We need a steering servo of our own for the big 1/7 scale off-road RC cars. The car makers we supply would fit it as the original part and sell it as a spare, about 10,000 a year between them. It's a mid-price product: not the bargain one, but people do buy it with their own money after a crash. We'd build it on our own lines and can pay for tooling that earns its keep over a few years. Returns should open with ordinary tools, so that we can change what broke.

It has to drop into the cars as they are. It sits between two pairs of posts with 67 mm between them, held by M4 screws on 75.5 x 19 mm, and the lead comes out between the posts at one end. The channel is 33 mm wide and goes 46 mm below the post tops. The output shaft is on the long centre line, 18.3 mm from the middle towards the lead end, and its tip is 24 mm above the post tops. Our customers' horns have the 15-tooth, 7.9 mm spline and an M3 screw. The plug is the usual three-way servo plug at 2.54 mm pitch, and the receiver is at least 270 mm of lead away.

It's a 30 kgf·cm servo on 6 V, which means a 12 kg pull on a 25 mm horn, and the supply gives 24 W at most. It should hold a third of that torque for a whole run. Unloaded, I want 60° in a quarter of a second or better, and at least 50° each way for pulses of 800 to 2200 microseconds, centred at 1500. Keep it under 180 g. It'll live in mud, dust and splashes, with the wheels hitting things and someone tugging on the lead, so a jammed wheel or a bad signal mustn't wreck it.

# The design

**Design decisions**

Heights are in mm from the underside. x runs from the middle of the case, with the lead at −x.

1. **A jammed wheel sets the loads.** 30 kgf·cm is 2.94 N·m, and on a 25 mm horn that is 118 N, the 12 kg asked for. A third of it, 0.98 N·m, must be held for a whole run.

2. **Torque and speed leave a narrow window for the ratio.** A brushed motor of 24.4 x 27 mm fits the channel with walls round it. It runs free at 13,000 rpm. Stalled through lead and bridge, it gives 16 mN·m at 4 A.
   - Speed: 60° in 0.25 s is 40 rpm, so the ratio may be 325 at most.
   - Torque: at 92% a mesh, four meshes pass 72%, so 2.94 / (0.016 x 0.716) = 257 at least.
   - I take 270, near the fast end.

3. **Four meshes, folded onto two pins.** Three equal meshes would need 6.5:1 each. A last wheel of 84 teeth at module 0.6 is then 50 mm across, in a 33 mm channel. Four meshes in a row would put motor and output 58 mm apart, too far for a body that passes 67 mm. So gears 1 and 3 share a pin at x = −2.1, and gear 2 turns above the motor at x = 11.9.

   | Mesh | Teeth | Module | Centres |
   |---|---|---|---|
   | Motor to gear 1 | 12:58 | 0.4 | 14 |
   | Gear 1 to gear 2 | 12:58 | 0.4 | 14 |
   | Gear 2 to gear 3 | 12:44 | 0.5 | 14 |
   | Gear 3 to output | 13:41 | 0.6 | 16.2 |

   Gear 3's wheel has a tip radius of 11.3 and passes the output's 8.8 mm shaft by 16.2 − 11.3 − 4.4 = 0.5 mm. Scaled up to 15 mm centres, it would cut into the shaft.

4. **The potentiometer gets the place under the output.** The motor could stand there instead, but the potentiometer would then need its own gear, and play in that gear would become steering error. In line, its slit shaft runs up through a hollow post and springs into a tapered socket in the output gear.

5. **Tooth materials follow the force.** I take stress as force / (face x module), times a form factor of about 3.
   - Motor mesh: 6.7 N on 1.5 mm gives 33 MPa. Brass is enough, as C360 endures about 140 MPa.
   - Gear 1's pinion: 29.6 N on 2 mm gives 111 MPa. It is phosphor bronze, which also runs well on its pin.
   - Last mesh: 2.94 N·m / 12.3 mm = 239 N on 6.3 mm gives 190 MPa. Brass would tire, so gears 2 and 3 and the output are sintered steel, hardened. What this steel and the bronze endure at the tooth root has still to be worked out.

   Gears 2 and 3 are soaked in oil and are their own bearings. Gear 3 presses on its 3 mm pin with about 330 N over 10.5 mm, or 10.5 MPa.

6. **The horn's pull goes into two ball bearings.** Plain bores in the moulding would wear, and the wear would show as play at the horn. An 8 x 16 x 5 bearing sits 4 mm up inside the output gear, which saves height and puts it close to the tooth load. An 8 x 14 x 4 bearing sits in the cover, 12.8 mm higher. With the link at the spline's tip and the tooth force at 254 N:
   - lower: (254 x 10.95 + 118 x 11) / 12.8 = 319 N, of 590 N static;
   - upper: (118 x 23.8 + 254 x 1.85) / 12.8 = 256 N, of 385 N.

   Outer rings are pressed and inner rings slide, so closing the case doesn't load the balls.

7. **Behind the firmware's limit stands a solid stop.** A 3.2 mm peg on the output gear meets lugs in the top cover at ±70°, outside the ±65° that is commanded and inside the potentiometer's 220°. At a radius of 8.5 mm, stall puts 346 N on it, and the sum for the plastic lugs is still to be done.

8. **Three mouldings, with the works on the middle one.** A deck carries the motor and potentiometer below and the gears above, so either side opens alone once the screws are out. The mouldings are PA6-GF30, about 44 g by estimate. The same walls in aluminium would weigh twice that and bring the servo to about 204 g. Pads at the screw bosses meet face to face, so they set the seam gaps, not the screw torque.

9. **Every way in for mud has a seal.** Each seam has 1 mm foam cord in a 0.65 mm gap, since solid rubber would bow the thin bottom cover between its screws. There are O-rings on the shaft and the four case screws, and a squeezed grommet round the lead.

10. **No wire crosses a moving joint.** One board lies under the motor and is soldered straight to its tags. A foam pad presses it against ribs in the case. The potentiometer's three wires have a loop, so the board can be lifted out. The grommet's passage is 0.2 mm under each wire, so its collar takes a tug.

11. **The firmware stops the motor before the case has to.** It reads pulses under 800 or over 2200 microseconds as those limits, 65° each way. Run into a stop at full speed, the rotor would load the teeth beyond stall.
   - Braking: from 45° outwards the speed allowed falls evenly to nothing at 65°. The potentiometer sets it, whatever the signal says, and the board shorts the motor when it runs faster. Shorted, the motor brakes with at least 16 mN·m at full speed, and with less as it slows. Over 20°, or 94 rad at the motor, that stops a rotor of up to 0.016 x 94 / 1361² = 8.1 x 10⁻⁷ kg·m², or 8 g·cm².
   - Jam: full current lasts 1 s. Then the firmware holds the motor to 1.3 A, enough for a third of the torque, until the output turns again.
   - Reversal: driven backwards at full speed, the motor would add its own voltage to the supply's and draw nearly 8 A. The firmware holds it to 4 A.

**Making, at 10,000 a year**

- Case parts and grommet: injection moulded. Deep walls have 0.5° of draft, and the long screw holes are cored from both ends.
- Output gear, gear 2, gear 3: pressed and sintered, since a die forms teeth, hubs, peg and socket in one stroke. The output is then drilled, tapped, induction hardened and ground at its bearing seats. Gear 2's module 0.4 wheel is too fine for the die and is hobbed.
- Gear 1 and motor pinion: turned and hobbed. Bushes: turned and knurled.
- Board: etched and reflowed. Its pad is die cut.
- Bought: motor, potentiometer, bearings, dowel pins, shim, rings, screws, lead and plug.

**Assembly**

1. Press the deck bush and gear pin into the middle case, then the centre pin into its bush.
2. Press the pinion onto the motor. Put the motor in from below and screw it from above.
3. Screw in the potentiometer. Solder the board and lead, and add pad and grommet.
4. Press gear 1's pinion into its wheel and fit the pair, then gear 2. Centre the potentiometer at 1500 microseconds and slide on the output gear with its lower bearing. Fit gear 3 last: it won't seat if the peg points the wrong way.
5. Fit bushes, shaft ring, shim and upper bearing in the top cover. Lay the seam ring and lower the cover, with a thimble over the spline.
6. Close the bottom cover with its seam ring and screw rings; it fits either way round. Seat the four screws at 0.25 N·m.

**Check against the brief**

- Posts, screws and channel: met. The body is 66 x 30 in 67 x 33, and reaches 41 of the 46 mm below the post tops. The holes are on 75.5 x 19, and the lead leaves between the posts at the output's end.
- Shaft place, height, spline and M3 screw: met, at 18.3 mm from the middle, 65 − 41 = 24 mm up, and 15 teeth at 7.9 mm.
- 30 kgf·cm, and 12 kg at 25 mm: to be tested. I work out 3.1 N·m at 92% a mesh, and below about 91% it falls short. This is the price of the fast ratio. If it does fall short, the ratio must rise, and the speed allows up to 325.
- 60° in 0.25 s: 0.21 s by calculation, to be confirmed.
- Travel: to be tested. The stops leave 70° each way, and the board's firmware holds it to 65° and sets the centre.
- 24 W: to be tested. 6 V x 4 A comes out right at the limit, and it counts on the resistance of lead and bridge, and in a reversal on the firmware's limit of 4 A. If it draws more, the firmware must hold it lower, at a cost in torque.
- A third of the torque for a whole run: to be tested. The motor makes about 2.2 W of heat (1.3 A through 1.3 Ω), and a plastic case sheds it slowly. How hot the winding gets has to be worked out before release.
- Under 180 g: met by estimate, 160 g.
- Mud, dust and splashes: to be tested.
- Lead: length met, about 310 mm outside the case for the 270 asked. The three-way plug at 2.54 mm is met too. Its hold against a tug is to be tested.
- Jammed wheel and bad signal: to be tested. The bearings are sized for stall, but teeth and stop lugs await their sums. A jam also turns about 24 W into heat, so the board's firmware cuts the current after 1 s. A run into the stops at full speed can load the teeth beyond stall, so the firmware brakes the output ahead of them. That counts on a rotor of at most 8 g·cm², and I won't pass the servo for sale until a trial at full speed, with bad signals too, shows that it works. The model holds no firmware: it still has to be written to these rules.
- Wheels hitting things: missed. Nothing slips in the train, so a crash can load the teeth beyond stall. I won't pass the servo for sale until the cars are known to have a spring servo saver between horn and wheels that yields just above 2.94 N·m, at the cost of some give in the steering. Do they have one? If not, one has to be worked out to suit their horns and links. The model has no servo saver.
- Opening for repair: met with a screwdriver, though changing the motor, potentiometer, board or lead also takes a soldering iron, and the motor needs the gears off.
- Cost: not costed. Parts and tooling have to be, against a price that I need from you.

One more weak spot is free play at the horn, which I estimate at 0.9°. The potentiometer reads the output itself, so the servo still finds its angle, but the wheels can shake within that play. Can the cars live with it? If not, the meshes need less backlash.

design.py (build123d, millimetres) builds the pieces and their assembly, and ends with product, the parts list, where each made piece names the folder of its shop programs. Its other words: bodies: what moves as one, the first standing still; joins: how the copies of a body hold; joints: a tree, each at 0 in the pose drawn; stops: copies that meet at the end of a range; couples: gears, screws, belts and cables; cables: drawn only; order: each copy with the way it comes from, and how far; show: about six seconds of the product at work; yearly: how many are made in a year; spec: the ratings, loads, sizes and flows of such a product; drives: what moves each axis; tools: tool points with their payload. Part 1 of 2:

FILE: design.py
"""Large RC steering servo, 30 kgf cm: moulded case in three parts, brushed motor, four spur meshes, potentiometer feedback."""

from math import acos, cos, degrees, pi, radians, sin, tan
from typing import NamedTuple

from build123d import *


# Case. Heights are from its underside.
CASE_L, CASE_W, CASE_R = 66, 30, 2
DRAFT = 1  # degrees, on covers and short features
DEEP_DRAFT = 0.5  # degrees, on deep walls, ribs and cores
EDGE_R, BLEND_R = 0.4, 0.6
SEAM_GAP = 0.65  # a foam ring fills each seam
Z_LOW_SEAM = 2
Z_HIGH_SEAM = 35.8
Z_CASE_FOOT = Z_LOW_SEAM + SEAM_GAP
Z_COVER_RIM = Z_HIGH_SEAM + SEAM_GAP
FOOT_INSET = (Z_HIGH_SEAM - Z_CASE_FOOT) * tan(radians(DEEP_DRAFT))
LIP_L, LIP_W, LIP_R, LIP_H, LIP_WALL, LIP_PLAY = 63.5, 27.5, 1, 1.8, 0.9, 0.1  # locating lip at both seams
LEAD_IN = 0.3
SCREW_X, SCREW_Y, SCREW_BOSS_R = 29.1, 11.1, 2.5  # case screws
SCREW_D, SCREW_L, SCREW_HEAD_D, SCREW_HEAD_H = 2.5, 45, 5.5, 1  # the wide head bears on 13.6 mm2 round its ring's gland
SCREW_CLEAR, SCREW_PILOT, Z_SCREW_SEAT = 2.8, 2.2, 1.1
CORNERS = [(sx * SCREW_X, sy * SCREW_Y) for sx in (-1, 1) for sy in (-1, 1)]

# Top cover
Z_TAB, TAB_T, TAB_SPAN, TAB_R = 41, 4, 83.5, 1.5
MOUNT_X, MOUNT_Y, MOUNT_D, MOUNT_SLOT = 75.5, 19, 5.3, 2.8  # for M4 or M5 screws
TAB_RIB_W, TAB_RIB_H, TAB_RIB_RAMP = 2, 1.6, 2
Z_STEP, STEP_L, Z_TOP = 48.4, 6, 54
PANEL_H, PANEL_INSET, PANEL_R = 0.6, 1.1, 1
PAD_X0, PAD_X1, PAD_Y1, PAD_H, PAD_RAMP, PAD_GROOVE = -3.7, 26, 7.2, 1.6, 4.7, 1.1
BOSS_D, Z_BOSS, CROWN_D, Z_CROWN, SHAFT_HOLE = 18.2, 58.2, 14.5, 58.8, 8.3
COVER_WALL = 1.5
Z_CEILING = 52.3
BUSH_BOSS_D, PIN_BUSH_BOSS_D, BEARING_BOSS_D = 7.6, 6.6, 17.6
LUG_T, LUG_R0, LUG_R1, LUG_BRACE, Z_LUG = 2.4, 7.4, 14.2, 7.5, 46.8  # stop lugs

# Middle case, inside
Z_DECK, DECK_T, CASE_WALL = 34.4, 2, 1.45
Z_UNDER_DECK = Z_DECK - DECK_T
Z_PINS_MEET = 20  # the screw holes are cored from both ends
POST_FOOT_D, POST_BORE, PIN_FLOOR_T = 11, 4.4, 1.2
SEAT_PLAY, CRADLE_PLAY = 0.1, 0.2  # on the diameter of a locating boss; each side of the motor's can
HOOD_D, Z_HOOD_ROOM, Z_HOOD, PIN_BOSS_D, Z_PIN_BOSS = 9, 37.5, 38.9, 5.4, 43.05
GEAR_1_ROOM = 12.1  # radius that post and hood leave free
RIB_T, RIB_REACH, RIB_TIP_Y, CRADLE_DX, LEDGE_X = 1.4, 14, 9.5, 8, -12.5
POT_COLLAR_D, POT_BOSS_D, POT_PILOT = 9, 4.8, 1.9

# Bottom cover, inside
BASE_R, BOARD_POST_D, BOARD_POST_Y, BOARD_PLAY = 0.7, 2, 11.4, 0.2


class Teeth(NamedTuple):
    """Involute teeth; shift, addendum and root radius in modules, backlash in mm off the tooth's thickness."""

    module: float
    count: int
    shift: float
    pressure: float = 20
    backlash: float = 0.035
    addendum: float = 1
    root_r: float = 0

    @property
    def tip_d(self):
        return self.module * (self.count + 2 * self.addendum + 2 * self.shift)

    @property
    def root_d(self):
        return self.module * (self.count - 2.5 + 2 * self.shift)

    @property
    def base_d(self):
        return self.module * self.count * cos(radians(self.pressure))

    def half_angle(self, d):
        """Half the angle that a tooth spans at diameter d, in degrees."""
        angle, there = radians(self.pressure), acos(min(self.base_d / d, 1))
        thickness = self.module * (pi / 2 + 2 * self.shift * tan(angle)) - self.backlash
        return degrees(thickness / (self.module * self.count) + tan(angle) - angle - tan(there) + there)


def mesh(module, pinion, wheel, shift=0.4):
    return Teeth(module, pinion, shift), Teeth(module, wheel, -shift)


def sintered_mesh(module, pinion, wheel, shift=0.4):
    """Teeth that a die forms, to be hardened: round roots, and the pinion's tips cut back to a land of over 0.4 module."""
    form = {"backlash": 0.03, "root_r": 0.3}
    return Teeth(module, pinion, shift, addendum=0.9, **form), Teeth(module, wheel, -shift, **form)


def centres(pinion, wheel):
    return pinion.module * (pinion.count + wheel.count) / 2


class Bearing(NamedTuple):
    """A shielded ball bearing; its shields lie between inner_d and outer_d."""

    bore: float
    d: float
    width: float
    inner_d: float
    outer_d: float


# Gear train, 270:1
MOTOR_PINION, WHEEL_1 = mesh(0.4, 12, 58)
PINION_1, WHEEL_2 = mesh(0.4, 12, 58)
PINION_2, WHEEL_3 = sintered_mesh(0.5, 12, 44)
PINION_3, OUTPUT_WHEEL = sintered_mesh(0.6, 13, 41)
X_OUTPUT = -18.3
X_CENTRE = X_OUTPUT + centres(PINION_3, OUTPUT_WHEEL)
X_MOTOR = X_CENTRE + centres(MOTOR_PINION, WHEEL_1)
TRAVEL, WORKING_TRAVEL = 70, 65  # degrees each way: to the stops, and for pulses of 800 to 2200 microseconds

# Gears 1, 2 and 3 turn on two fixed, hardened pins: sizes, face widths and heights of the undersides
# Gears 2 and 3 are sintered and soaked in oil, and so are their own bearings, at 8 and 11 MPa in a stall
BREAK = 0.15  # chamfer on turned edges
END_PLAY, RUN_PLAY = 0.1, 0.03  # each pin's gears have 0.3 of end play in all
CENTRE_PIN_D, CENTRE_PIN_L, CENTRE_PIN_PRESS = 3, 22, 0.01
PIN_D, PIN_L, PIN_PRESS = 2, 14, 0.04
BUSH_D, BUSH_PRESS, BUSH_L, FLANGE_D, FLANGE_T = 4.5, 0.05, 1.9, 5.8, 0.4
PIN_BUSH_D, PIN_BUSH_PRESS, PIN_FLANGE_D = 3.5, 0.04, 4.8  # the gear pin's bush, whose flange stays clear of gear 3's teeth
Z_MOTOR_PINION, MOTOR_PINION_L, MOTOR_PINION_BORE = Z_DECK, 2.5, 2
STUB_D, STUB_L, STUB_PRESS, PINION_1_FACE, WHEEL_1_FACE, WHEEL_1_BORE = 5.1, 1.7, 0.02, 3.2, 1.5, 4.2
STUB_BORE, STUB_BORE_L = 3.1, 2.2  # the press closes the stub by about 0.012, so there the bore stands off the pin
Z_GEAR_2, WHEEL_2_FACE, HUB_D, HUB_H, HUB_BORE, HUB_ROOF = 37.25, 2, 13, 9, 10, 3
PINION_3_FACE, WHEEL_3_FACE = 7, 3.5
ROOT_R, PUNCH_LAND = 0.5, 0.15  # on sintered pieces: radius at the root of a hub, and the flat that ends a chamfer
Z_PINION_1 = Z_DECK + FLANGE_T + END_PLAY
Z_WHEEL_1 = Z_PINION_1 + STUB_L - WHEEL_1_FACE
Z_GEAR_3 = Z_PINION_1 + STUB_L + PINION_1_FACE + END_PLAY
Z_GEAR_TOP = Z_GEAR_3 + PINION_3_FACE + WHEEL_3_FACE
Z_BUSH_BOSS = Z_GEAR_TOP + END_PLAY + FLANGE_T
Z_PIN_TOP, PIN_ROOM = Z_BUSH_BOSS + BUSH_L, 0.2
Z_PIN, Z_CENTRE_PIN = Z_PIN_TOP - PIN_L, Z_PIN_TOP - CENTRE_PIN_L
PIN_L_TOLERANCE = 0.5  # each way, by ISO 8734; the gear pin has room for it above, and the centre pin, which is pressed to height, below
Z_CUP_FLOOR = Z_CENTRE_PIN - PIN_L_TOLERANCE - PIN_ROOM

# Output
SPLINE = Teeth(0.5, 15, 0, pressure=30, backlash=0.02)  # the 15-tooth spline of large servo horns
SPLINE_D, SPLINE_ROOT_D, SPLINE_L, SPLINE_CHAMFER, Z_SPLINE_TOP = 7.9, 6.7, 6.5, 0.5, 65
HORN_THREAD, HORN_THREAD_L, HORN_TAP_DRILL, HORN_DRILL_L, HORN_SINK_D = 3, 7, 2.5, 9, 3.6  # M3 horn screw, depth
Z_OUTPUT, OUTPUT_FACE = 39.7, 6.5
SOCKET_L, SOCKET_DRAFT, SOCKET_PLAY, FLATS_PRESS = 3, 5, 0.1, 0.15  # its taper springs the potentiometer's slit shaft shut
STOP_R, STOP_D, STOP_H = 8.5, 3.2, 3  # the peg on the gear that meets the cover's lugs

# Output bearings. In a stall the lower one carries 320 N of its static 590 N, and the upper one 255 N of its 385 N.
# Each is pressed in by its outer ring, and its inner ring slides, so that neither fitting nor the case screws load the balls
LOW_BEARING, Z_LOW_BEARING = Bearing(8, 16, 5, 10.6, 13.4), 38.7  # 688ZZ
HIGH_BEARING, Z_HIGH_BEARING = Bearing(8, 14, 4, 10, 12.4), 52  # MR148ZZ
GEAR_SEAT_D, JOURNAL_D = LOW_BEARING.d - 0.01, HIGH_BEARING.bore - 0.02  # ground, N6 and f6
COVER_SEAT_D, POST_D = HIGH_BEARING.d - 0.04, LOW_BEARING.bore - 0.03  # moulded
OUTPUT_FLOAT = 0.2  # between the shaft's shoulder and the upper bearing
SHAFT_SHOULDER_D, POST_SHOULDER_D, GEAR_SHOULDER_D, RELIEF = 8.8, 9.6, 14.4, 0.3  # each shoulder meets one ring only
Z_POST = Z_LOW_BEARING + LOW_BEARING.width
Z_SHIM = Z_HIGH_BEARING + HIGH_BEARING.width
GEAR_SEAT_L, Z_SHOULDER = Z_POST - Z_OUTPUT, Z_HIGH_BEARING - OUTPUT_FLOAT

# Seals
SEAM_CORD = 1  # foam, since solid rubber would bow the bottom cover between its screws
SHAFT_CORD, GLAND_D, GLAND_H, GLAND_LEAD_IN = 1, 9.6, 1.4, 20  # the lead-in is in degrees
SHIM_D, SHIM_T, SHIM_PLAY = 11, 0.3, 0.1  # the shim lies on the upper bearing, and is the floor of the shaft ring's gland
SCREW_CORD, SCREW_GLAND_D, SCREW_GLAND_END_D, SCREW_GLAND_H = 0.6, 3.6, 3.4, 0.8  # the ring seals on the screw's plain shank

# Motor
MOTOR_D, MOTOR_L, MOTOR_CAP_L, MOTOR_BOSS_D, MOTOR_BOSS_H, MOTOR_SHAFT_D, MOTOR_SHAFT_L = 24.4, 27, 2, 6.35, 1.6, 2, 4.6
KNURL_D, KNURL_ROOT_D, KNURL_L, KNURL_RIDGES = 2.02, 1.86, 2.8, 16  # the shaft's end is knurled for its pinion
MOTOR_SCREW_Y, MOTOR_SCREW_D, MOTOR_SCREW_L, MOTOR_THREAD_L = 8.5, 2.5, 5, 3.6
MOTOR_TAG_Y, MOTOR_TAG_W, MOTOR_TAG_T, MOTOR_TAG_L = 8.5, 1.8, 0.4, 2.6

# Potentiometer
Z_POT, POT_D, POT_H, POT_BUSH_D, POT_BUSH_H = 27, 13, 5.5, 6, 4
POT_SCREW_Y, POT_EAR_W, POT_EAR_T, POT_SCREW_D, POT_SCREW_L = 9.5, 5, 1, 2.2, 6
POT_SHAFT_D, POT_FLATS, POT_FLATS_L, POT_SLIT, Z_POT_TIP = 4, 3, 4.5, 0.6, 46.5
POT_LUG_X, POT_LUG_PITCH, POT_LUG_L = 4.5, 2.5, 2.5
POT_LOOP_X, POT_LOOP_Z = -25, 13.5

# Board
Z_BOARD, BOARD_T, BOARD_X0, BOARD_X1, BOARD_W, BOARD_R = 3.8, 1.2, -25.6, 25.6, 25.2, 1
BOARD_NOTCH_W, BOARD_NOTCH_L, BOARD_HOLE, TAG_HOLE = 8, 2.6, 7, 2.1
Z_BOARD_TOP = Z_BOARD + BOARD_T
FOAM_X, FOAM_L, FOAM_W, FOAM_T, FOAM_R, FOAM_ROOM = -9.5, 12, 19, 3, 1, 2.1  # squeezed by 30%, it presses the board against the case's ribs
LEAD_PAD_X, LEAD_HOLE, POT_PAD_X, POT_PAD_Y, POT_PAD_PITCH, POT_HOLE = -19, 1.1, -19, -11.2, 2, 0.7

# Lead, grommet and plug
WIRE_D, POT_WIRE_D, Z_LEAD = 1.5, 0.8, 5
NOSE_L, NOSE_ROOT, NOSE_TIP, GROMMET_R = 4.7, (7.4, 4.6), (5.8, 2.9), 0.6
NOTCH_W, Z_NOTCH, NECK_L, COLLAR_W, COLLAR_H, COLLAR_T, RIBBON_WEB = 6.2, 6.6, 1.6, 8, 5.2, 1, 0.7
NECK_SQUEEZE = 0.2  # all round; it seals the notch
WIRE_GRIP = 0.2  # the passage is so much under each wire, so that the collar takes a pull on the lead
X_GROMMET = -32.8
PLUG_L, PLUG_W, PLUG_T, PLUG_PITCH, PLUG_KEY = 14, 7.9, 2.6, 2.54, 0.5  # JR servo plug, for 0.64 square pins
WINDOW_X, WINDOW_L, LATCH_L, LATCH_W, CONTACT_W = 8.4, 2.3, 3.2, 1.1, 1.7
PLUG_PLACE = Location((17.6, -107.3, 0), -7)

UP = (Align.CENTER, Align.CENTER, Align.MIN)
DOWN = (Align.CENTER, Align.CENTER, Align.MAX)


def above(z):
    return Plane.XY.offset(z)


def lean(height, angle=DEEP_DRAFT):
    return height * tan(radians(angle))


def polar(d, angle):
    return d / 2 * cos(radians(angle)), d / 2 * sin(radians(angle))


def section(points, x=0):
    """Half section of a round feature from (diameter, z) points, about the upright axis at x."""
    with BuildSketch(Plane.XZ) as half:
        with BuildLine():
            Polyline(*[(x + d / 2, z) for d, z in points], close=True)
        make_face()
    return half.sketch


def upright(x):
    return Axis((x, 0, 0), (0, 0, 1))


def toothed(teeth, root_d=None, tip_d=None):
    """Outline of a gear with a tooth on +x, cut off at other diameters if these are given."""
    root_d, tip_d = root_d or teeth.root_d, tip_d or teeth.tip_d
    start_d, pitch = max(root_d, teeth.base_d), 360 / teeth.count
    steps = [start_d + (tip_d - start_d) * share for share in (0, 0.15, 0.4, 0.7, 1)]
    foot, crest = teeth.half_angle(start_d), teeth.half_angle(tip_d)
    with BuildLine() as tooth:
        for side in (-1, 1):
            Spline(*[polar(d, side * teeth.half_angle(d)) for d in steps])
            if start_d > root_d:
                Line(polar(root_d, side * foot), polar(start_d, side * foot))
        ThreePointArc(*[polar(tip_d, angle) for angle in (-crest, 0, crest)])
        ThreePointArc(*[polar(root_d, angle) for angle in (foot, pitch / 2, pitch - foot)])
    outline = Face(Wire([edge.rotate(Axis.Z, k * pitch) for k in range(teeth.count) for edge in tooth.edges()]))
    if teeth.root_r:
        outline = outline.fillet_2d(teeth.root_r * teeth.module, [v for v in outline.vertices() if Vector(v).length < root_d / 2 + 0.01])
    return outline


def tooth_gaps(teeth, z):
    """What the hob takes out of a blank, drawn at height z."""
    with BuildSketch() as gaps:
        Circle(teeth.tip_d / 2 + 1)
        add(toothed(teeth, tip_d=teeth.tip_d + 0.05), mode=Mode.SUBTRACT)
    return above(z) * gaps.sketch


def bay(length, width, end_x=None):
    """Outline of a room between the four screw bosses, cut short at end_x if that is given."""
    with BuildSketch() as outline:
        Rectangle(length, width)
        with GridLocations(2 * (SCREW_X + SCREW_BOSS_R), 2 * (SCREW_Y + SCREW_BOSS_R), 2, 2):
            RectangleRounded(4 * SCREW_BOSS_R, 4 * SCREW_BOSS_R, SCREW_BOSS_R, mode=Mode.SUBTRACT)
        if end_x:
            with Locations((end_x, 0)):
                Rectangle(length, 2 * width, align=(Align.MIN, Align.CENTER), mode=Mode.SUBTRACT)
        at_wall = [v for v in outline.vertices() if abs(v.X) > length / 2 - 0.01 or abs(v.Y) > width / 2 - 0.01]
        fillet(at_wall, 0.8)
    return outline.sketch


def drafted(outline, z0, z1, angle=DEEP_DRAFT, edge_r=0):
    """An outline extruded from z0 up or down to z1, narrowing by the draft angle, with its far edges rounded."""
    way = 1 if z1 > z0 else -1
    with BuildPart() as bodies:
        for face in outline.faces():
            with BuildPart() as body:
                extrude(above(z0) * face, abs(z1 - z0), dir=(0, 0, way))
                draft(body.faces().filter_by(Plane.XY, reverse=True), Plane((0, 0, z0), z_dir=(0, 0, way)), angle)
                if edge_r:
                    fillet(body.edges().group_by(Axis.Z)[-1 if way > 0 else 0], edge_r)
    return bodies.part


def rounded(length, width, radius, x=0):
    with BuildSketch() as outline, Locations((x, 0)):
        RectangleRounded(length, width, radius)
    return outline.sketch


def cove(x, z, side):
    """Blend between a level face at z and the end wall that rises from it at x, which faces that side."""
    with BuildPart() as blend:
        with BuildSketch(Plane.XZ), Locations((x, z)):
            Rectangle(2 * BLEND_R, 2 * BLEND_R)
            with Locations((side * BLEND_R, BLEND_R)):
                Circle(BLEND_R, mode=Mode.SUBTRACT)
        extrude(amount=CASE_W / 2 - CASE_R, both=True)
    return blend.part


def make_top_cover():
    step_x = CASE_L / 2 - STEP_L
    edge_x, edge_y = CASE_L / 2 - PANEL_INSET, CASE_W / 2 - PANEL_INSET
    room_l, room_w = CASE_L - 2 * COVER_WALL, CASE_W - 2 * COVER_WALL
    z_seat, z_tab_top = Z_HIGH_SEAM + LIP_H, Z_TAB + TAB_T
    with BuildPart() as cover:
        # Tabs, low step and gear housing rise from the parting line, and the skirt hangs below it
        for x, length, radius, top in ((0, TAB_SPAN, TAB_R, z_tab_top), (0, CASE_L, CASE_R, Z_STEP), (-STEP_L / 2, CASE_L - STEP_L, CASE_R, Z_TOP)):
            add(drafted(rounded(length, CASE_W, radius, x), Z_TAB, top, DRAFT, EDGE_R))
        add(drafted(rounded(CASE_L, CASE_W, CASE_R), Z_TAB, Z_COVER_RIM))

        # A blend at the root of each tab, and a rib along it
        for side in (-1, 1):
            add(cove(side * (CASE_L / 2 - lean(TAB_T + 2 * BLEND_R, DRAFT)), z_tab_top, side))
            with BuildSketch(Plane.XZ):
                tip = TAB_SPAN / 2 - 2 * EDGE_R
                root = CASE_L / 2 - 1
                outline = [(root, z_tab_top), (tip + EDGE_R / 2, z_tab_top), (tip - TAB_RIB_RAMP + EDGE_R, z_tab_top + TAB_RIB_H), (root, z_tab_top + TAB_RIB_H)]
                Polygon(*[(side * x, z) for x, z in outline[::side]], align=None)
            extrude(amount=TAB_RIB_W / 2, both=True)

        # Mounting holes, each open to the tab's end
        with BuildSketch(mode=Mode.PRIVATE) as holes:
            with GridLocations(MOUNT_X, MOUNT_Y, 2, 2):
                Circle(MOUNT_D / 2)
            with GridLocations(TAB_SPAN, MOUNT_Y, 2, 2):
                Rectangle(TAB_SPAN - MOUNT_X, MOUNT_SLOT)
        add(drafted(holes.sketch, z_tab_top, Z_TAB, DRAFT), mode=Mode.SUBTRACT)
        with Locations((0, 0, z_tab_top)), GridLocations(MOUNT_X, MOUNT_Y, 2, 2):
            Cone(MOUNT_D / 2 - LEAD_IN, MOUNT_D / 2 + LEAD_IN, 2 * LEAD_IN, align=DOWN, mode=Mode.SUBTRACT)

        # Raised panels on the top and on the step
        with BuildSketch(above(Z_TOP)) as panel:
            groove_x = PAD_X0 - PAD_GROOVE
            Polygon((-edge_x, -edge_y), (groove_x, -edge_y), (groove_x, PAD_Y1), (PAD_X1, PAD_Y1), (PAD_X1, edge_y), (-edge_x, edge_y), align=None)
            fillet(panel.vertices(), PANEL_R)
        extrude(amount=PANEL_H)
        with BuildSketch(above(Z_STEP)), Locations(((step_x - 2 * PANEL_R + edge_x) / 2, 0)):
            RectangleRounded(edge_x - step_x + 2 * PANEL_R, 2 * edge_y, PANEL_R)
        extrude(amount=PANEL_H)
        add(cove(step_x - lean(Z_STEP + PANEL_H + 2 * BLEND_R - Z_TAB, DRAFT), Z_STEP + PANEL_H, 1))

        # Label pad, which runs out in a ramp
        with BuildSketch(Plane.XZ.offset(edge_y)):
            Polygon((PAD_X0, Z_TOP), (PAD_X1, Z_TOP), (PAD_X1 - PAD_RAMP, Z_TOP + PAD_H), (PAD_X0 + EDGE_R, Z_TOP + PAD_H), align=None)
        extrude(amount=-(edge_y + PAD_Y1))

        # Stepped boss round the output
        z_panel = Z_TOP + PANEL_H
        with Locations((X_OUTPUT, 0, z_panel)):
            Cone(BOSS_D / 2 + lean(Z_BOSS - z_panel, 2), BOSS_D / 2, Z_BOSS - z_panel, align=UP)
        fillet(cover.edges(Select.LAST).filter_by(GeomType.CIRCLE).sort_by(Axis.Z)[0], BLEND_R)
        fillet(cover.edges().group_by(Axis.Z)[-1], EDGE_R)
        with Locations((X_OUTPUT, 0, Z_BOSS)):
            Cone(CROWN_D / 2, CROWN_D / 2 - EDGE_R / 2, Z_CROWN - Z_BOSS, align=UP)

        # Rebate for the lip, gear room and a pocket under the pad
        with BuildSketch(above(Z_COVER_RIM)):
            RectangleRounded(LIP_L + 2 * LIP_PLAY, LIP_W + 2 * LIP_PLAY, LIP_R)
        extrude(amount=z_seat - Z_COVER_RIM, mode=Mode.SUBTRACT)
        add(drafted(bay(room_l, room_w), z_seat, Z_STEP - COVER_WALL), mode=Mode.SUBTRACT)
        add(drafted(bay(room_l, room_w, step_x - COVER_WALL - 0.1), z_seat, Z_CEILING), mode=Mode.SUBTRACT)
        with BuildSketch(mode=Mode.PRIVATE) as pocket, Locations((X_CENTRE, PAD_Y1 - COVER_WALL)):
            RectangleRounded(PAD_X1 - PAD_RAMP - X_CENTRE, PAD_Y1 + edge_y - 2 * COVER_WALL, PANEL_R, align=(Align.MIN, Align.MAX))
        add(drafted(pocket.sketch, Z_CEILING, Z_CEILING + PAD_H, 10), mode=Mode.SUBTRACT)

        # Bosses for the two bushes
        for x, boss_d, seat_d, room in ((X_CENTRE, BUSH_BOSS_D, BUSH_D, PIN_ROOM), (X_MOTOR, PIN_BUSH_BOSS_D, PIN_BUSH_D, PIN_ROOM + PIN_L_TOLERANCE)):
            with Locations((x, 0, Z_BUSH_BOSS)):
                Cone(boss_d / 2, boss_d / 2 + 0.1, Z_CEILING + PAD_H - Z_BUSH_BOSS, align=UP)
                Cylinder(seat_d / 2, BUSH_L + room, align=UP, mode=Mode.SUBTRACT)
                Cone(seat_d / 2 + LEAD_IN, seat_d / 2, LEAD_IN, align=UP, mode=Mode.SUBTRACT)

        # Seat of the upper bearing, recess of the shim and gland of the shaft ring
        z_mouth, z_recess, z_gland = Z_HIGH_BEARING - LEAD_IN, Z_SHIM + SHIM_T + SHIM_PLAY, Z_SHIM + SHIM_T + GLAND_H
        with Locations((X_OUTPUT, 0, z_mouth)):
            Cone(BEARING_BOSS_D / 2 - LEAD_IN, BEARING_BOSS_D / 2, Z_CEILING - z_mouth, align=UP)
        bore = [(0, z_mouth), (COVER_SEAT_D + 2 * LEAD_IN, z_mouth), (COVER_SEAT_D, Z_HIGH_BEARING), (COVER_SEAT_D, Z_SHIM)]
        bore += [(SHIM_D + 3 * SHIM_PLAY, Z_SHIM), (SHIM_D + 2 * SHIM_PLAY, z_recess)]
        bore += [(GLAND_D + 2 * lean(LEAD_IN, GLAND_LEAD_IN), z_recess), (GLAND_D, z_recess + LEAD_IN), (GLAND_D, z_gland)]
        bore += [(SHAFT_HOLE + 0.1, z_gland), (SHAFT_HOLE, Z_CROWN), (0, Z_CROWN)]
        revolve(section(bore, X_OUTPUT), upright(X_OUTPUT), mode=Mode.SUBTRACT)

        # Lugs that stop the output's peg, each with a brace behind the place that the peg meets
        with BuildSketch(mode=Mode.PRIVATE) as lugs:
            for side in (-1, 1):
                behind = (Align.MIN, Align.MAX if side > 0 else Align.MIN)
                with Locations(Location((X_OUTPUT, 0), side * (180 - TRAVEL)) * Pos(LUG_R0, -side * STOP_D / 2)):
                    Rectangle(LUG_R1 - LUG_R0, LUG_T, align=behind)
                    Rectangle(LUG_T, LUG_BRACE, align=behind)
            fillet(lugs.vertices(), EDGE_R)
        add(drafted(lugs.sketch, Z_CEILING, Z_LUG))

        # Pilot holes of the case screws
        for x, y in CORNERS:
            depth = (Z_STEP + PANEL_H - COVER_WALL - LEAD_IN if x > 0 else Z_CEILING) - z_seat
            with Locations((x, y, z_seat)):
                Cone(SCREW_PILOT / 2, SCREW_PILOT / 2 - lean(depth), depth, align=UP, mode=Mode.SUBTRACT)
                Cone(SCREW_CLEAR / 2, SCREW_PILOT / 2 - lean(1), 2 * LEAD_IN, align=UP, mode=Mode.SUBTRACT)
    return cover.part


def make_middle_case():
    foot_l, foot_w = CASE_L - 2 * FOOT_INSET, CASE_W - 2 * FOOT_INSET
    z_lip_top, z_seat = Z_HIGH_SEAM + LIP_H, Z_LOW_SEAM + LIP_H
    with BuildPart() as case:
        add(drafted(rounded(CASE_L, CASE_W, CASE_R), Z_HIGH_SEAM, Z_CASE_FOOT))

        # Lip with the deck sunk in it
        with BuildSketch(above(Z_HIGH_SEAM)):
            RectangleRounded(LIP_L, LIP_W, LIP_R)
        extrude(amount=LIP_H)
        chamfer(case.edges().group_by(Axis.Z)[-1], LEAD_IN)
        add(drafted(bay(LIP_L - 2 * LIP_WALL, LIP_W - 2 * LIP_WALL), z_lip_top, Z_DECK), mode=Mode.SUBTRACT)

        # Rebate for the bottom cover, and the room for motor and board
        with BuildSketch(above(Z_CASE_FOOT)):
            RectangleRounded(LIP_L + 2 * LIP_PLAY, LIP_W + 2 * LIP_PLAY, LIP_R)
        extrude(amount=z_seat - Z_CASE_FOOT, mode=Mode.SUBTRACT)
        add(drafted(bay(foot_l - 2 * CASE_WALL, foot_w - 2 * CASE_WALL), z_seat, Z_UNDER_DECK), mode=Mode.SUBTRACT)

        # Notch for the grommet
        add(drafted(rounded(4 * CASE_WALL, NOTCH_W, EDGE_R, -CASE_L / 2), Z_CASE_FOOT, Z_NOTCH, DRAFT), mode=Mode.SUBTRACT)

        # Post of the lower bearing and hood over the motor's pinion, both cut back for gear 1
        with BuildPart():
            post = [(0, Z_DECK), (POST_FOOT_D, Z_DECK), (POST_SHOULDER_D, Z_LOW_BEARING)]
            post += [(POST_D, Z_LOW_BEARING), (POST_D, Z_POST - LEAD_IN), (POST_D - 2 * LEAD_IN, Z_POST), (0, Z_POST)]
            revolve(section(post, X_OUTPUT), upright(X_OUTPUT))
            hood = [(0, Z_DECK), (HOOD_D, Z_DECK), (HOOD_D - 0.2, Z_HOOD - 0.5), (HOOD_D - 1.2, Z_HOOD)]
            hood += [(PIN_BOSS_D + 0.2, Z_HOOD), (PIN_BOSS_D, Z_PIN_BOSS), (0, Z_PIN_BOSS)]
            revolve(section(hood, X_MOTOR), upright(X_MOTOR))
            with Locations((X_CENTRE, 0, Z_DECK)):
                Cone(GEAR_1_ROOM, GEAR_1_ROOM + lean(Z_POST - Z_DECK), Z_POST - Z_DECK, align=UP, mode=Mode.SUBTRACT)
        with BuildSketch(mode=Mode.PRIVATE) as stays, Locations((X_OUTPUT, 0)):
            Rectangle(RIB_T, LIP_W - LIP_WALL)
            Rectangle(LIP_L / 2 + X_OUTPUT - LIP_WALL / 2, RIB_T, align=(Align.MAX, Align.CENTER))
        add(drafted(stays.sketch, Z_DECK, z_lip_top - LEAD_IN))

        # Ribs that guide the motor and bear on the board, and the cup that keeps the centre pin captive, all cut back for the motor
        with BuildPart():
            with BuildSketch(mode=Mode.PRIVATE) as ribs:
                for x, tip_y in ((X_MOTOR - CRADLE_DX, RIB_TIP_Y), (X_MOTOR + CRADLE_DX, RIB_TIP_Y), (LEDGE_X, BOARD_POST_Y - 1)):
                    with Locations((x, (tip_y + RIB_REACH) / 2), (x, -(tip_y + RIB_REACH) / 2)):
                        RectangleRounded(RIB_T, RIB_REACH - tip_y, 0.5)
            add(drafted(ribs.sketch, Z_UNDER_DECK, Z_BOARD_TOP))
            cup_h = Z_UNDER_DECK - Z_CUP_FLOOR + PIN_FLOOR_T
            with Locations((X_CENTRE, 0, Z_UNDER_DECK)):
                Cone(BUSH_BOSS_D / 2 - lean(cup_h, DRAFT), BUSH_BOSS_D / 2, cup_h, align=DOWN)
            with Locations((X_MOTOR, 0, Z_UNDER_DECK)):
                Cone(MOTOR_D / 2 + CRADLE_PLAY + lean(MOTOR_L + 1), MOTOR_D / 2 + CRADLE_PLAY, MOTOR_L + 1, align=DOWN, mode=Mode.SUBTRACT)

        # Collar and screw bosses of the potentiometer, tied to the walls by a web
        drop = Z_UNDER_DECK - Z_POT
        with Locations((X_OUTPUT, 0, Z_POT)):
            Cone(POT_COLLAR_D / 2, POT_COLLAR_D / 2 + lean(drop, DRAFT), drop, align=UP)
            with GridLocations(0, 2 * POT_SCREW_Y, 1, 2):
                Cone(POT_BOSS_D / 2, POT_BOSS_D / 2 + lean(drop, DRAFT), drop, align=UP)
        add(drafted(rounded(RIB_T, 2 * RIB_REACH, EDGE_R, X_OUTPUT), Z_UNDER_DECK, Z_POT + 1, DRAFT))
        with Locations((X_OUTPUT, POT_SCREW_Y, Z_POT), (X_OUTPUT, -POT_SCREW_Y, Z_POT)):
            Cone(POT_PILOT / 2, POT_PILOT / 2 - lean(POT_SCREW_L), POT_SCREW_L - 0.2, align=UP, mode=Mode.SUBTRACT)
        seat_d = POT_BUSH_D + SEAT_PLAY
        bore = [(0, Z_POT), (seat_d + 2 * LEAD_IN, Z_POT), (seat_d + 0.12, Z_POT + LEAD_IN), (seat_d, Z_UNDER_DECK + 1)]
        bore += [(POST_BORE + 0.15, Z_DECK + 1), (POST_BORE, Z_POST), (0, Z_POST)]
        revolve(section(bore, X_OUTPUT), upright(X_OUTPUT), mode=Mode.SUBTRACT)

        # Seats of the deck's bush, the motor and the gear pin
        bore = [(0, Z_DECK), (BUSH_D + 2 * LEAD_IN, Z_DECK), (BUSH_D, Z_DECK - LEAD_IN), (BUSH_D, Z_UNDER_DECK)]
        revolve(section([*bore, (BUSH_D - 0.2, Z_CUP_FLOOR), (0, Z_CUP_FLOOR)], X_CENTRE), upright(X_CENTRE), mode=Mode.SUBTRACT)
        seat_d = MOTOR_BOSS_D + SEAT_PLAY
        bore = [(0, Z_UNDER_DECK), (seat_d + 2 * LEAD_IN, Z_UNDER_DECK), (seat_d, Z_UNDER_DECK + LEAD_IN), (seat_d, Z_DECK)]
        bore += [(seat_d - 0.2, Z_HOOD_ROOM), (0, Z_HOOD_ROOM)]
        revolve(section(bore, X_MOTOR), upright(X_MOTOR), mode=Mode.SUBTRACT)
        with Locations((X_MOTOR, MOTOR_SCREW_Y, Z_DECK), (X_MOTOR, -MOTOR_SCREW_Y, Z_DECK)):
            Cylinder(SCREW_CLEAR / 2, DECK_T, align=DOWN, mode=Mode.SUBTRACT)
        # The pin presses on the six flats of its hole, and is captive between this floor and the cover
        with BuildSketch(above(Z_PIN)), Locations((X_MOTOR, 0)):
            RegularPolygon((PIN_D - PIN_PRESS) / 2, 6, major_radius=False, rotation=30)
        extrude(amount=Z_PIN_BOSS - Z_PIN, mode=Mode.SUBTRACT)
        with Locations((X_MOTOR, 0, Z_PIN_BOSS)):
            Cone(PIN_D / 2 - 0.1, PIN_D / 2 - 0.1 + LEAD_IN, LEAD_IN, align=DOWN, mode=Mode.SUBTRACT)

        # Holes of the case screws
        with Locations([(x, y, Z_PINS_MEET) for x, y in CORNERS]):
            Cone(SCREW_CLEAR / 2, SCREW_CLEAR / 2 + lean(z_lip_top - Z_PINS_MEET), z_lip_top - Z_PINS_MEET, align=UP, mode=Mode.SUBTRACT)
            Cone(SCREW_CLEAR / 2 + lean(Z_PINS_MEET - z_seat), SCREW_CLEAR / 2, Z_PINS_MEET - z_seat, align=DOWN, mode=Mode.SUBTRACT)
    return case.part


def make_bottom_cover():
    """Both ends are alike, so that it fits either way round."""
    z_lip_top = Z_LOW_SEAM + LIP_H
    with BuildPart() as cover:
        add(drafted(rounded(CASE_L - 2 * FOOT_INSET, CASE_W - 2 * FOOT_INSET, CASE_R - FOOT_INSET), Z_LOW_SEAM, 0, DRAFT, BASE_R))

        # Lip with corner pads, lowered at each end for the grommet
        with BuildSketch(above(Z_LOW_SEAM)):
            RectangleRounded(LIP_L, LIP_W, LIP_R)
        extrude(amount=LIP_H)
        chamfer(cover.edges().group_by(Axis.Z)[-1], LEAD_IN)
        extrude(above(Z_LOW_SEAM) * bay(LIP_L - 2 * LIP_WALL, LIP_W - 2 * LIP_WALL), LIP_H, mode=Mode.SUBTRACT)
        with Locations((0, 0, Z_CASE_FOOT)), GridLocations(LIP_L, 0, 2, 1):
            Box(4 * LIP_WALL, COLLAR_W + 0.2, LIP_H, align=UP, mode=Mode.SUBTRACT)

        # Bed of the board's pad, and posts that back the board in a crash
        add(drafted(rounded(2 * abs(FOAM_X) + FOAM_L + 1, FOAM_W + 1, FOAM_R), Z_LOW_SEAM, Z_BOARD - FOAM_ROOM, 10), mode=Mode.SUBTRACT)
        with BuildSketch(mode=Mode.PRIVATE) as posts, GridLocations(2 * abs(LEDGE_X), 2 * (BOARD_POST_Y + 0.4), 2, 2):
            RectangleRounded(RIB_T, BOARD_POST_D + 0.6, 0.5)
        add(drafted(posts.sketch, Z_LOW_SEAM, Z_BOARD - BOARD_PLAY, DRAFT))

        # Screw holes, each with a recess for the head and a gland for its ring
        with Locations([(x, y, Z_SCREW_SEAT) for x, y in CORNERS]):
            Cylinder(SCREW_HEAD_D / 2 + 0.1, Z_SCREW_SEAT, align=DOWN, mode=Mode.SUBTRACT)
            Cone(SCREW_GLAND_D / 2, SCREW_GLAND_END_D / 2, SCREW_GLAND_H, align=UP, mode=Mode.SUBTRACT)
            Cylinder(SCREW_CLEAR / 2, z_lip_top, align=UP, mode=Mode.SUBTRACT)
    return cover.part


def ribbon():
    """Passage that grips the lead: three wires and the webs between them."""
    with BuildSketch(Plane.YZ) as outline:
        Rectangle(2 * WIRE_D, RIBBON_WEB)
        with GridLocations(WIRE_D, 0, 3, 1):
            Circle((WIRE_D - WIRE_GRIP) / 2)
    return outline.sketch


def make_grommet():
    """Along x, with the nose's root at the origin and the lead on the axis."""
    foot, on_foot = Z_CASE_FOOT - NECK_SQUEEZE - Z_LEAD, (Align.CENTER, Align.MIN)
    with BuildPart() as grommet:
        for x, size in ((-NOSE_L, NOSE_TIP), (0, NOSE_ROOT)):
            with BuildSketch(Plane.YZ.offset(x)):
                RectangleRounded(*size, GROMMET_R)
        loft()
        # Neck in the case's notch and collar behind the wall
        with BuildSketch(Plane.YZ), Locations((0, foot)):
            Rectangle(NOTCH_W + 2 * NECK_SQUEEZE, Z_NOTCH - Z_CASE_FOOT + 2 * NECK_SQUEEZE, align=on_foot)
        extrude(amount=NECK_L)
        with BuildSketch(Plane.YZ.offset(NECK_L)), Locations((0, foot)):
            RectangleRounded(COLLAR_W, COLLAR_H, GROMMET_R, align=on_foot)
        extrude(amount=COLLAR_T)
        extrude(ribbon(), NOSE_L, both=True, mode=Mode.SUBTRACT)
    return grommet.part


def make_motor_pinion():
    tip_d, bore, top = MOTOR_PINION.tip_d, MOTOR_PINION_BORE, MOTOR_PINION_L
    with BuildPart() as pinion:
        revolve(section([(bore, BREAK), (bore + 2 * BREAK, 0), (tip_d, 0), (tip_d, top - BREAK), (tip_d - 2 * BREAK, top), (bore, top)]), Axis.Z)
        extrude(tooth_gaps(MOTOR_PINION, 0), top, mode=Mode.SUBTRACT)
    return pinion.part


def make_gear_1_pinion():
    """Its teeth run on, turned down, as the stub that is pressed into the wheel. It bears on the pin above the stub only."""
    bore, tip_d, top = CENTRE_PIN_D + RUN_PLAY, PINION_1.tip_d, STUB_L + PINION_1_FACE
    with BuildPart() as pinion:
        inside = [(bore + 2 * BREAK, top), (bore, top - BREAK), (bore, STUB_BORE_L), (STUB_BORE, STUB_BORE_L), (STUB_BORE, BREAK), (STUB_BORE + 2 * BREAK, 0)]
        outside = [(STUB_D - 2 * BREAK, 0), (STUB_D, BREAK), (STUB_D, STUB_L), (tip_d, STUB_L), (tip_d, top - BREAK), (tip_d - 2 * BREAK, top)]
        revolve(section(inside + outside), Axis.Z)
        extrude(tooth_gaps(PINION_1, 0), top, mode=Mode.SUBTRACT)
    return pinion.part


def make_gear_1_wheel():
    with BuildPart() as wheel:
        extrude(toothed(WHEEL_1), WHEEL_1_FACE)
        # The toothed hole carries the torque, and is tight on the tips of the stub
        extrude(toothed(PINION_1, WHEEL_1_BORE, STUB_D - STUB_PRESS), WHEEL_1_FACE, mode=Mode.SUBTRACT)
    return wheel.part


def tip_chamfer(teeth, z, way):
    """Half section of what a punch takes off the ends of a pinion's teeth at z; way is 1 if they rise from there."""
    d, depth = teeth.tip_d - 2 * PUNCH_LAND, z + way * lean(LEAD_IN, 30)
    return section([(d - 2 * LEAD_IN, z), (teeth.tip_d + 1, z), (teeth.tip_d + 1, depth), (d, depth)])


def running_bore(d, z0, z1):
    """Half section of a gear's bore, with a lead-in for the pin below."""
    return section([(0, z0), (d + 2 * LEAD_IN, z0), (d, z0 + LEAD_IN), (d, z1), (0, z1)])


def gear_2_compact():
    """Gear 2 as it is pressed, without its bore and with its wheel still plain."""
    top = Z_GEAR_TOP - Z_GEAR_2
    with BuildPart() as gear:
        Cylinder(WHEEL_2.tip_d / 2, WHEEL_2_FACE, align=UP)
        # The tall hub is hollow, to stand over the hood
        Cylinder(HUB_D / 2, HUB_H, align=UP)
        fillet(gear.edges(Select.NEW).filter_by(GeomType.CIRCLE), ROOT_R)
        Cylinder(HUB_BORE / 2, HUB_H - HUB_ROOF, align=UP, mode=Mode.SUBTRACT)
        extrude(above(HUB_H) * toothed(PINION_2), top - HUB_H)
        revolve(tip_chamfer(PINION_2, top, -1), Axis.Z, mode=Mode.SUBTRACT)
    return gear.part


def make_gear_2():
    """Wheel, hub and pinion in one."""
    with BuildPart() as gear:
        add(gear_2_compact())
        revolve(running_bore(PIN_D + RUN_PLAY, HUB_H - HUB_ROOF, Z_GEAR_TOP - Z_GEAR_2), Axis.Z, mode=Mode.SUBTRACT)
        extrude(tooth_gaps(WHEEL_2, 0), WHEEL_2_FACE, mode=Mode.SUBTRACT)
    return gear.part


def make_gear_3(stock=0):
    """Pinion and wheel in one, which bears on the centre pin along its whole height."""
    with BuildPart() as gear:
        extrude(toothed(PINION_3), PINION_3_FACE)
        revolve(tip_chamfer(PINION_3, 0, 1), Axis.Z, mode=Mode.SUBTRACT)
        extrude(above(PINION_3_FACE) * toothed(WHEEL_3), WHEEL_3_FACE)
        revolve(running_bore(CENTRE_PIN_D + RUN_PLAY - stock, 0, PINION_3_FACE + WHEEL_3_FACE), Axis.Z, mode=Mode.SUBTRACT)
    return gear.part


def flatted(d=POT_SHAFT_D, across=POT_FLATS):
    """Section of the potentiometer's shaft."""
    with BuildSketch() as outline:
        Circle(d / 2)
        Rectangle(across, 2 * d, mode=Mode.INTERSECT)
    return outline.sketch


def socket_section(z, wider=0):
    """Section of the output gear's socket at z over its underside: tight on the ends of the flats, and free of the round."""
    z_end, z_grip = GEAR_SEAT_L + RELIEF + SOCKET_L, Z_POT_TIP - LEAD_IN - Z_OUTPUT
    d, across = POT_SHAFT_D + SOCKET_PLAY + 2 * lean(z_end - z, SOCKET_DRAFT), POT_FLATS - FLATS_PRESS + 2 * lean(z_grip - z, SOCKET_DRAFT)
    return above(z) * flatted(d + wider, across + wider)


def output_compact(stock=0, spline_l=SPLINE_L):
    """The output gear as it is pressed, with stock on the diameters of its bearing seats; the origin is at the gear's underside."""
    shoulder, z_spline, floor = Z_SHOULDER - Z_OUTPUT, Z_SPLINE_TOP - SPLINE_L - Z_OUTPUT, GEAR_SEAT_L + RELIEF
    journal, bore, top = JOURNAL_D + stock, GEAR_SEAT_D - stock, z_spline + spline_l
    with BuildPart() as gear:
        extrude(toothed(OUTPUT_WHEEL), OUTPUT_FACE)
        shaft = [(0, OUTPUT_FACE), (SHAFT_SHOULDER_D, OUTPUT_FACE), (SHAFT_SHOULDER_D, shoulder), (journal, shoulder), (journal, z_spline - 2 * LEAD_IN)]
        shaft += [(SPLINE_D, z_spline - LEAD_IN), (SPLINE_D, top - SPLINE_CHAMFER), (SPLINE_D - 2 * SPLINE_CHAMFER, top), (0, top)]
        revolve(section(shaft), Axis.Z)
        with Locations((-STOP_R, 0, OUTPUT_FACE)):
            Cylinder(STOP_D / 2, STOP_H, align=UP)
        fillet(gear.edges().filter_by(lambda edge: edge.is_closed).group_by(Axis.Z)[0], ROOT_R)
        with BuildSketch(above(z_spline)):
            Circle(SHAFT_SHOULDER_D / 2)
            add(toothed(SPLINE, SPLINE_ROOT_D, SPLINE_D + 0.05), mode=Mode.SUBTRACT)
        extrude(amount=spline_l + 1, mode=Mode.SUBTRACT)

        # Seat of the lower bearing
        recess = [(0, 0), (GEAR_SEAT_D + 2 * LEAD_IN, 0), (bore, LEAD_IN), (bore, GEAR_SEAT_L), (GEAR_SHOULDER_D, GEAR_SEAT_L)]
        revolve(section([*recess, (GEAR_SHOULDER_D - 0.1, floor), (0, floor)]), Axis.Z, mode=Mode.SUBTRACT)

        # Socket of the potentiometer's shaft, whose flats meet its funnel when the bearing is half way down the post
        funnel = [socket_section(floor, 2 * LEAD_IN), socket_section(floor + 2 * LEAD_IN), socket_section(floor + SOCKET_L)]
        loft(funnel, ruled=True, mode=Mode.SUBTRACT)
    return gear.part


def make_output_gear():
    """Gear, stop peg, shaft and spline in one."""
    top = Z_SPLINE_TOP - Z_OUTPUT
    with BuildPart() as gear:
        add(output_compact())

        # Thread of the horn's screw, countersunk
        z_thread, z_drill = top - HORN_THREAD_L, top - HORN_DRILL_L
        hole = [(0, top), (HORN_SINK_D, top), (HORN_THREAD, top - (HORN_SINK_D - HORN_THREAD) / 2), (HORN_THREAD, z_thread)]
        hole += [(HORN_TAP_DRILL, z_thread), (HORN_TAP_DRILL, z_drill), (0, z_drill - HORN_TAP_DRILL / 2 / tan(radians(59)))]
        revolve(section(hole), Axis.Z, mode=Mode.SUBTRACT)
    return gear.part


def bush(bore, seat_d=BUSH_D, press=BUSH_PRESS, flange_d=FLANGE_D):
    """Seat of a pin's end. The origin is under the flange, and the body points down."""
    body_d = seat_d + press  # knurled 0.2 deep, and drawn smooth at the knurl's mean diameter
    with BuildPart() as part:
        outside = [(body_d - 2 * BREAK, -BUSH_L), (body_d, BREAK - BUSH_L), (body_d, 0), (flange_d, 0), (flange_d, FLANGE_T)]
        revolve(section([(bore, -BUSH_L), *outside, (bore + 2 * LEAD_IN, FLANGE_T), (bore, FLANGE_T - LEAD_IN)]), Axis.Z)
    return part.part


def make_deck_bush():
    return bush(CENTRE_PIN_D - CENTRE_PIN_PRESS)


def make_shaft_bush():
    return bush(CENTRE_PIN_D + RUN_PLAY)


def make_pin_bush():
    return bush(PIN_D + RUN_PLAY, PIN_BUSH_D, PIN_BUSH_PRESS, PIN_FLANGE_D)


def board_outline():
    with BuildSketch() as outline:
        with Locations(((BOARD_X0 + BOARD_X1) / 2, 0)):
            Rectangle(BOARD_X1 - BOARD_X0, BOARD_W)
        with Locations((BOARD_X0, 0)):
            Rectangle(2 * BOARD_NOTCH_L, BOARD_NOTCH_W, mode=Mode.SUBTRACT)
        fillet(outline.vertices(), BOARD_R)
        with Locations((X_MOTOR, 0)):
            Circle(BOARD_HOLE / 2, mode=Mode.SUBTRACT)
    return outline.sketch


def make_control_board():
    with BuildPart() as board:
        extrude(board_outline(), BOARD_T)
        with Locations((X_MOTOR, MOTOR_TAG_Y), (X_MOTOR, -MOTOR_TAG_Y)):
            Cylinder(TAG_HOLE / 2, BOARD_T, align=UP, mode=Mode.SUBTRACT)
        with Locations((LEAD_PAD_X, 0)), GridLocations(0, PLUG_PITCH, 1, 3):
            Cylinder(LEAD_HOLE / 2, BOARD_T, align=UP, mode=Mode.SUBTRACT)
        with Locations((POT_PAD_X, POT_PAD_Y)), GridLocations(POT_PAD_PITCH, 0, 3, 1):
            Cylinder(POT_HOLE / 2, BOARD_T, align=UP, mode=Mode.SUBTRACT)
    return board.part


def make_board_pad():
    """Self-adhesive foam, before it is squeezed."""
    with BuildPart() as pad:
        with BuildSketch():
            RectangleRounded(FOAM_L, FOAM_W, FOAM_R)
        extrude(amount=FOAM_T)
    return pad.part


# Bought parts


def make_motor():
    """The origin is on the front face."""
    with BuildPart() as motor:
        Cylinder(MOTOR_D / 2, MOTOR_L - MOTOR_CAP_L, align=DOWN)
        fillet(motor.edges().group_by(Axis.Z)[-1], 1)
        Cylinder(MOTOR_D / 2 - 0.6, MOTOR_L, align=DOWN)
        Cylinder(MOTOR_BOSS_D / 2, MOTOR_BOSS_H, align=UP)
        Cylinder(MOTOR_SHAFT_D / 2 + 0.02, 2 * MOTOR_L - 4, mode=Mode.SUBTRACT)
        with GridLocations(0, 2 * MOTOR_SCREW_Y, 1, 2):
            Cylinder(MOTOR_SCREW_D / 2, MOTOR_THREAD_L + 1, align=DOWN, mode=Mode.SUBTRACT)
        with Locations((0, 0, -MOTOR_L)):
            Cylinder(MOTOR_BOSS_D / 2, MOTOR_BOSS_H, align=DOWN)
            with GridLocations(0, 2 * MOTOR_TAG_Y, 1, 2):
                Box(MOTOR_TAG_W, MOTOR_TAG_T, MOTOR_TAG_L, align=DOWN)
    return motor.part

def make_motor_shaft():
    with BuildPart() as shaft:
        z_knurl = MOTOR_SHAFT_L - KNURL_L
        with Locations((0, 0, z_knurl)):
            Cylinder(MOTOR_SHAFT_D / 2, z_knurl + MOTOR_L - 2.1, align=DOWN)
        with BuildSketch(above(z_knurl)):
            Circle(KNURL_D / 2)
            with PolarLocations(KNURL_D / 2, KNURL_RIDGES):
                RegularPolygon((KNURL_D - KNURL_ROOT_D) / 2, 4, mode=Mode.SUBTRACT)
        extrude(amount=KNURL_L)
    return shaft.part


def make_potentiometer():
    """The origin is on the mounting face."""
    with BuildPart() as pot:
        Cylinder(POT_D / 2, POT_H, align=DOWN)
        Cylinder(POT_BUSH_D / 2, POT_BUSH_H, align=UP)
        with BuildSketch():
            SlotCenterToCenter(2 * POT_SCREW_Y, POT_EAR_W, rotation=90)
            with GridLocations(0, 2 * POT_SCREW_Y, 1, 2):
                Circle(POT_SCREW_D / 2 + 0.1, mode=Mode.SUBTRACT)
        extrude(amount=-POT_EAR_T)
        Cylinder(POT_SHAFT_D / 2 + 0.02, 2 * POT_BUSH_H, mode=Mode.SUBTRACT)
        with Locations((POT_LUG_X, 0, -POT_H)), GridLocations(0, POT_LUG_PITCH, 1, 3):
            Box(0.3, 1.2, POT_LUG_L, align=DOWN)
    return pot.part


def make_potentiometer_shaft():
    top = Z_POT_TIP - Z_POT
    with BuildPart() as shaft:
        with Locations((0, 0, top - POT_FLATS_L)):
            Cylinder(POT_SHAFT_D / 2, top - POT_FLATS_L + POT_BUSH_H - 0.05, align=DOWN)
        extrude(above(top - POT_FLATS_L) * flatted(), POT_FLATS_L)
        chamfer(shaft.edges().group_by(Axis.Z)[-1], LEAD_IN)
        # A slit lets the flats spring against the socket
        with Locations((0, 0, top)):
            Box(POT_SLIT, 2 * POT_SHAFT_D, POT_FLATS_L + 1, align=DOWN, mode=Mode.SUBTRACT)
    return shaft.part


def ring(bore, outside, width, edge=BREAK):
    with BuildPart() as part:
        Cylinder(outside / 2, width, align=UP)
        Cylinder(bore / 2, width, align=UP, mode=Mode.SUBTRACT)
        if edge:
            chamfer(part.edges().filter_by(GeomType.CIRCLE), edge)
    return part.part


def make_inner_ring(bearing):
    return ring(bearing.bore, bearing.inner_d, bearing.width)


def make_outer_ring(bearing):
    """With the balls and the shields, which lie below its faces."""
    with BuildPart() as part:
        add(ring(bearing.outer_d, bearing.d, bearing.width))
        with BuildSketch(above(RELIEF)):
            Circle(bearing.outer_d / 2)
            Circle(bearing.inner_d / 2 + 0.02, mode=Mode.SUBTRACT)
        extrude(amount=bearing.width - 2 * RELIEF)
    return part.part


def make_shim():
    return ring(HIGH_BEARING.bore + SHIM_PLAY, SHIM_D, SHIM_T, edge=0)


def make_dowel_pin(d, length):
    with BuildPart() as pin:
        Cylinder(d / 2, length, align=UP)
        chamfer(pin.edges().filter_by(GeomType.CIRCLE), 0.2)
    return pin.part


def make_pan_screw(d, length, head_d, head_h):
    """Cross-recessed; the origin is under the head, and the shank points down."""
    with BuildPart() as screw:
        Cylinder(head_d / 2, head_h, align=UP)
        fillet(screw.edges().group_by(Axis.Z)[-1], head_h / 2)
        revolve(section([(0, 0), (d, 0), (d, LEAD_IN - length), (d - 2 * LEAD_IN, -length), (0, -length)]), Axis.Z)
        with BuildSketch(Plane.XZ, Plane.YZ):
            Polygon((d / 2, head_h), (-d / 2, head_h), (-d / 6, head_h - d / 2), (d / 6, head_h - d / 2), align=None)
        extrude(amount=d / 10, both=True, mode=Mode.SUBTRACT)
    return screw.part


def make_o_ring(bore, cord):
    with BuildPart() as part:
        Torus((bore + cord) / 2, cord / 2)
    return part.part


def make_seam_ring():
    """As it lies round a lip, before it is squeezed."""
    with BuildPart() as part:
        with BuildSketch(mode=Mode.PRIVATE) as way:
            RectangleRounded(LIP_L + SEAM_CORD, LIP_W + SEAM_CORD, LIP_R + SEAM_CORD / 2)
        path = way.wire()
        with BuildSketch(Plane(path @ 0, z_dir=path % 0)):
            Circle(SEAM_CORD / 2)
        sweep(path=path)
    return part.part


def make_plug():
    """The wires enter at the origin, and the sockets open toward +x."""
    with BuildPart() as plug:
        Box(PLUG_L, PLUG_W, PLUG_T, align=(Align.MIN, Align.CENTER, Align.MIN))
        chamfer(plug.edges().filter_by(Axis.X).group_by(Axis.Z)[0], PLUG_KEY)
        with Locations((0, 0, PLUG_T / 2)), GridLocations(0, PLUG_PITCH, 1, 3):
            Box(2 * (PLUG_L - 0.8), CONTACT_W + 0.1, CONTACT_W + 0.1, mode=Mode.SUBTRACT)
            Box(2 * PLUG_L, 1, 1, mode=Mode.SUBTRACT)
        # A window over each contact, and the slits that free its latch
        with BuildSketch(above(PLUG_T)), Locations((WINDOW_X, 0)), GridLocations(0, PLUG_PITCH, 1, 3):
            with Locations(((WINDOW_L - LATCH_L) / 2, 0)):
                Rectangle(WINDOW_L + LATCH_L, CONTACT_W + 0.1)
            Rectangle(LATCH_L, LATCH_W, align=(Align.MAX, Align.CENTER), mode=Mode.SUBTRACT)
        extrude(amount=-PLUG_T / 2, mode=Mode.SUBTRACT)
    return plug.part


def make_contact():
    """In the plug's coordinates, about the wire's axis: crimp barrel and square socket."""
    with BuildPart() as contact:
        with Locations((WINDOW_X, 0, 0)):
            Box(PLUG_L - 0.8 - WINDOW_X, CONTACT_W, CONTACT_W, align=(Align.MIN, Align.CENTER, Align.CENTER))
        with BuildSketch(Plane.YZ.offset(WINDOW_X)):
            Circle(0.5)
        extrude(amount=-LATCH_L - 2)
        with Locations((PLUG_L, 0, 0)):
            Box(2 * (PLUG_L - WINDOW_X) - 1, 0.64, 0.64, mode=Mode.SUBTRACT)
    return contact.part


def meshing(angle, teeth, other, direction):
    """The angle at which other meshes with teeth, which stand at angle; direction points from teeth to other."""
    return direction + 180 - 180 / other.count - (angle - direction) * teeth.count / other.count


TURN_3 = meshing(0, OUTPUT_WHEEL, PINION_3, 0)
TURN_2 = meshing(TURN_3, WHEEL_3, PINION_2, 0)
TURN_1 = meshing(TURN_2, WHEEL_2, PINION_1, 180)
TURN_MOTOR = meshing(TURN_1, WHEEL_1, MOTOR_PINION, 0)


def at(x, z, turn=0):
    return Location((x, 0, z), turn)


if __name__ == "__main__":
    over = Rot(180, 0, 0)
    seam_ring, contact = make_seam_ring(), make_contact()
    case_screw = make_pan_screw(SCREW_D, SCREW_L, SCREW_HEAD_D, SCREW_HEAD_H)
    motor_screw = make_pan_screw(MOTOR_SCREW_D, MOTOR_SCREW_L, 5, 2.1)
    pot_screw = make_pan_screw(POT_SCREW_D, POT_SCREW_L, 4, 1.6)
    screw_ring = make_o_ring(SCREW_D, SCREW_CORD)
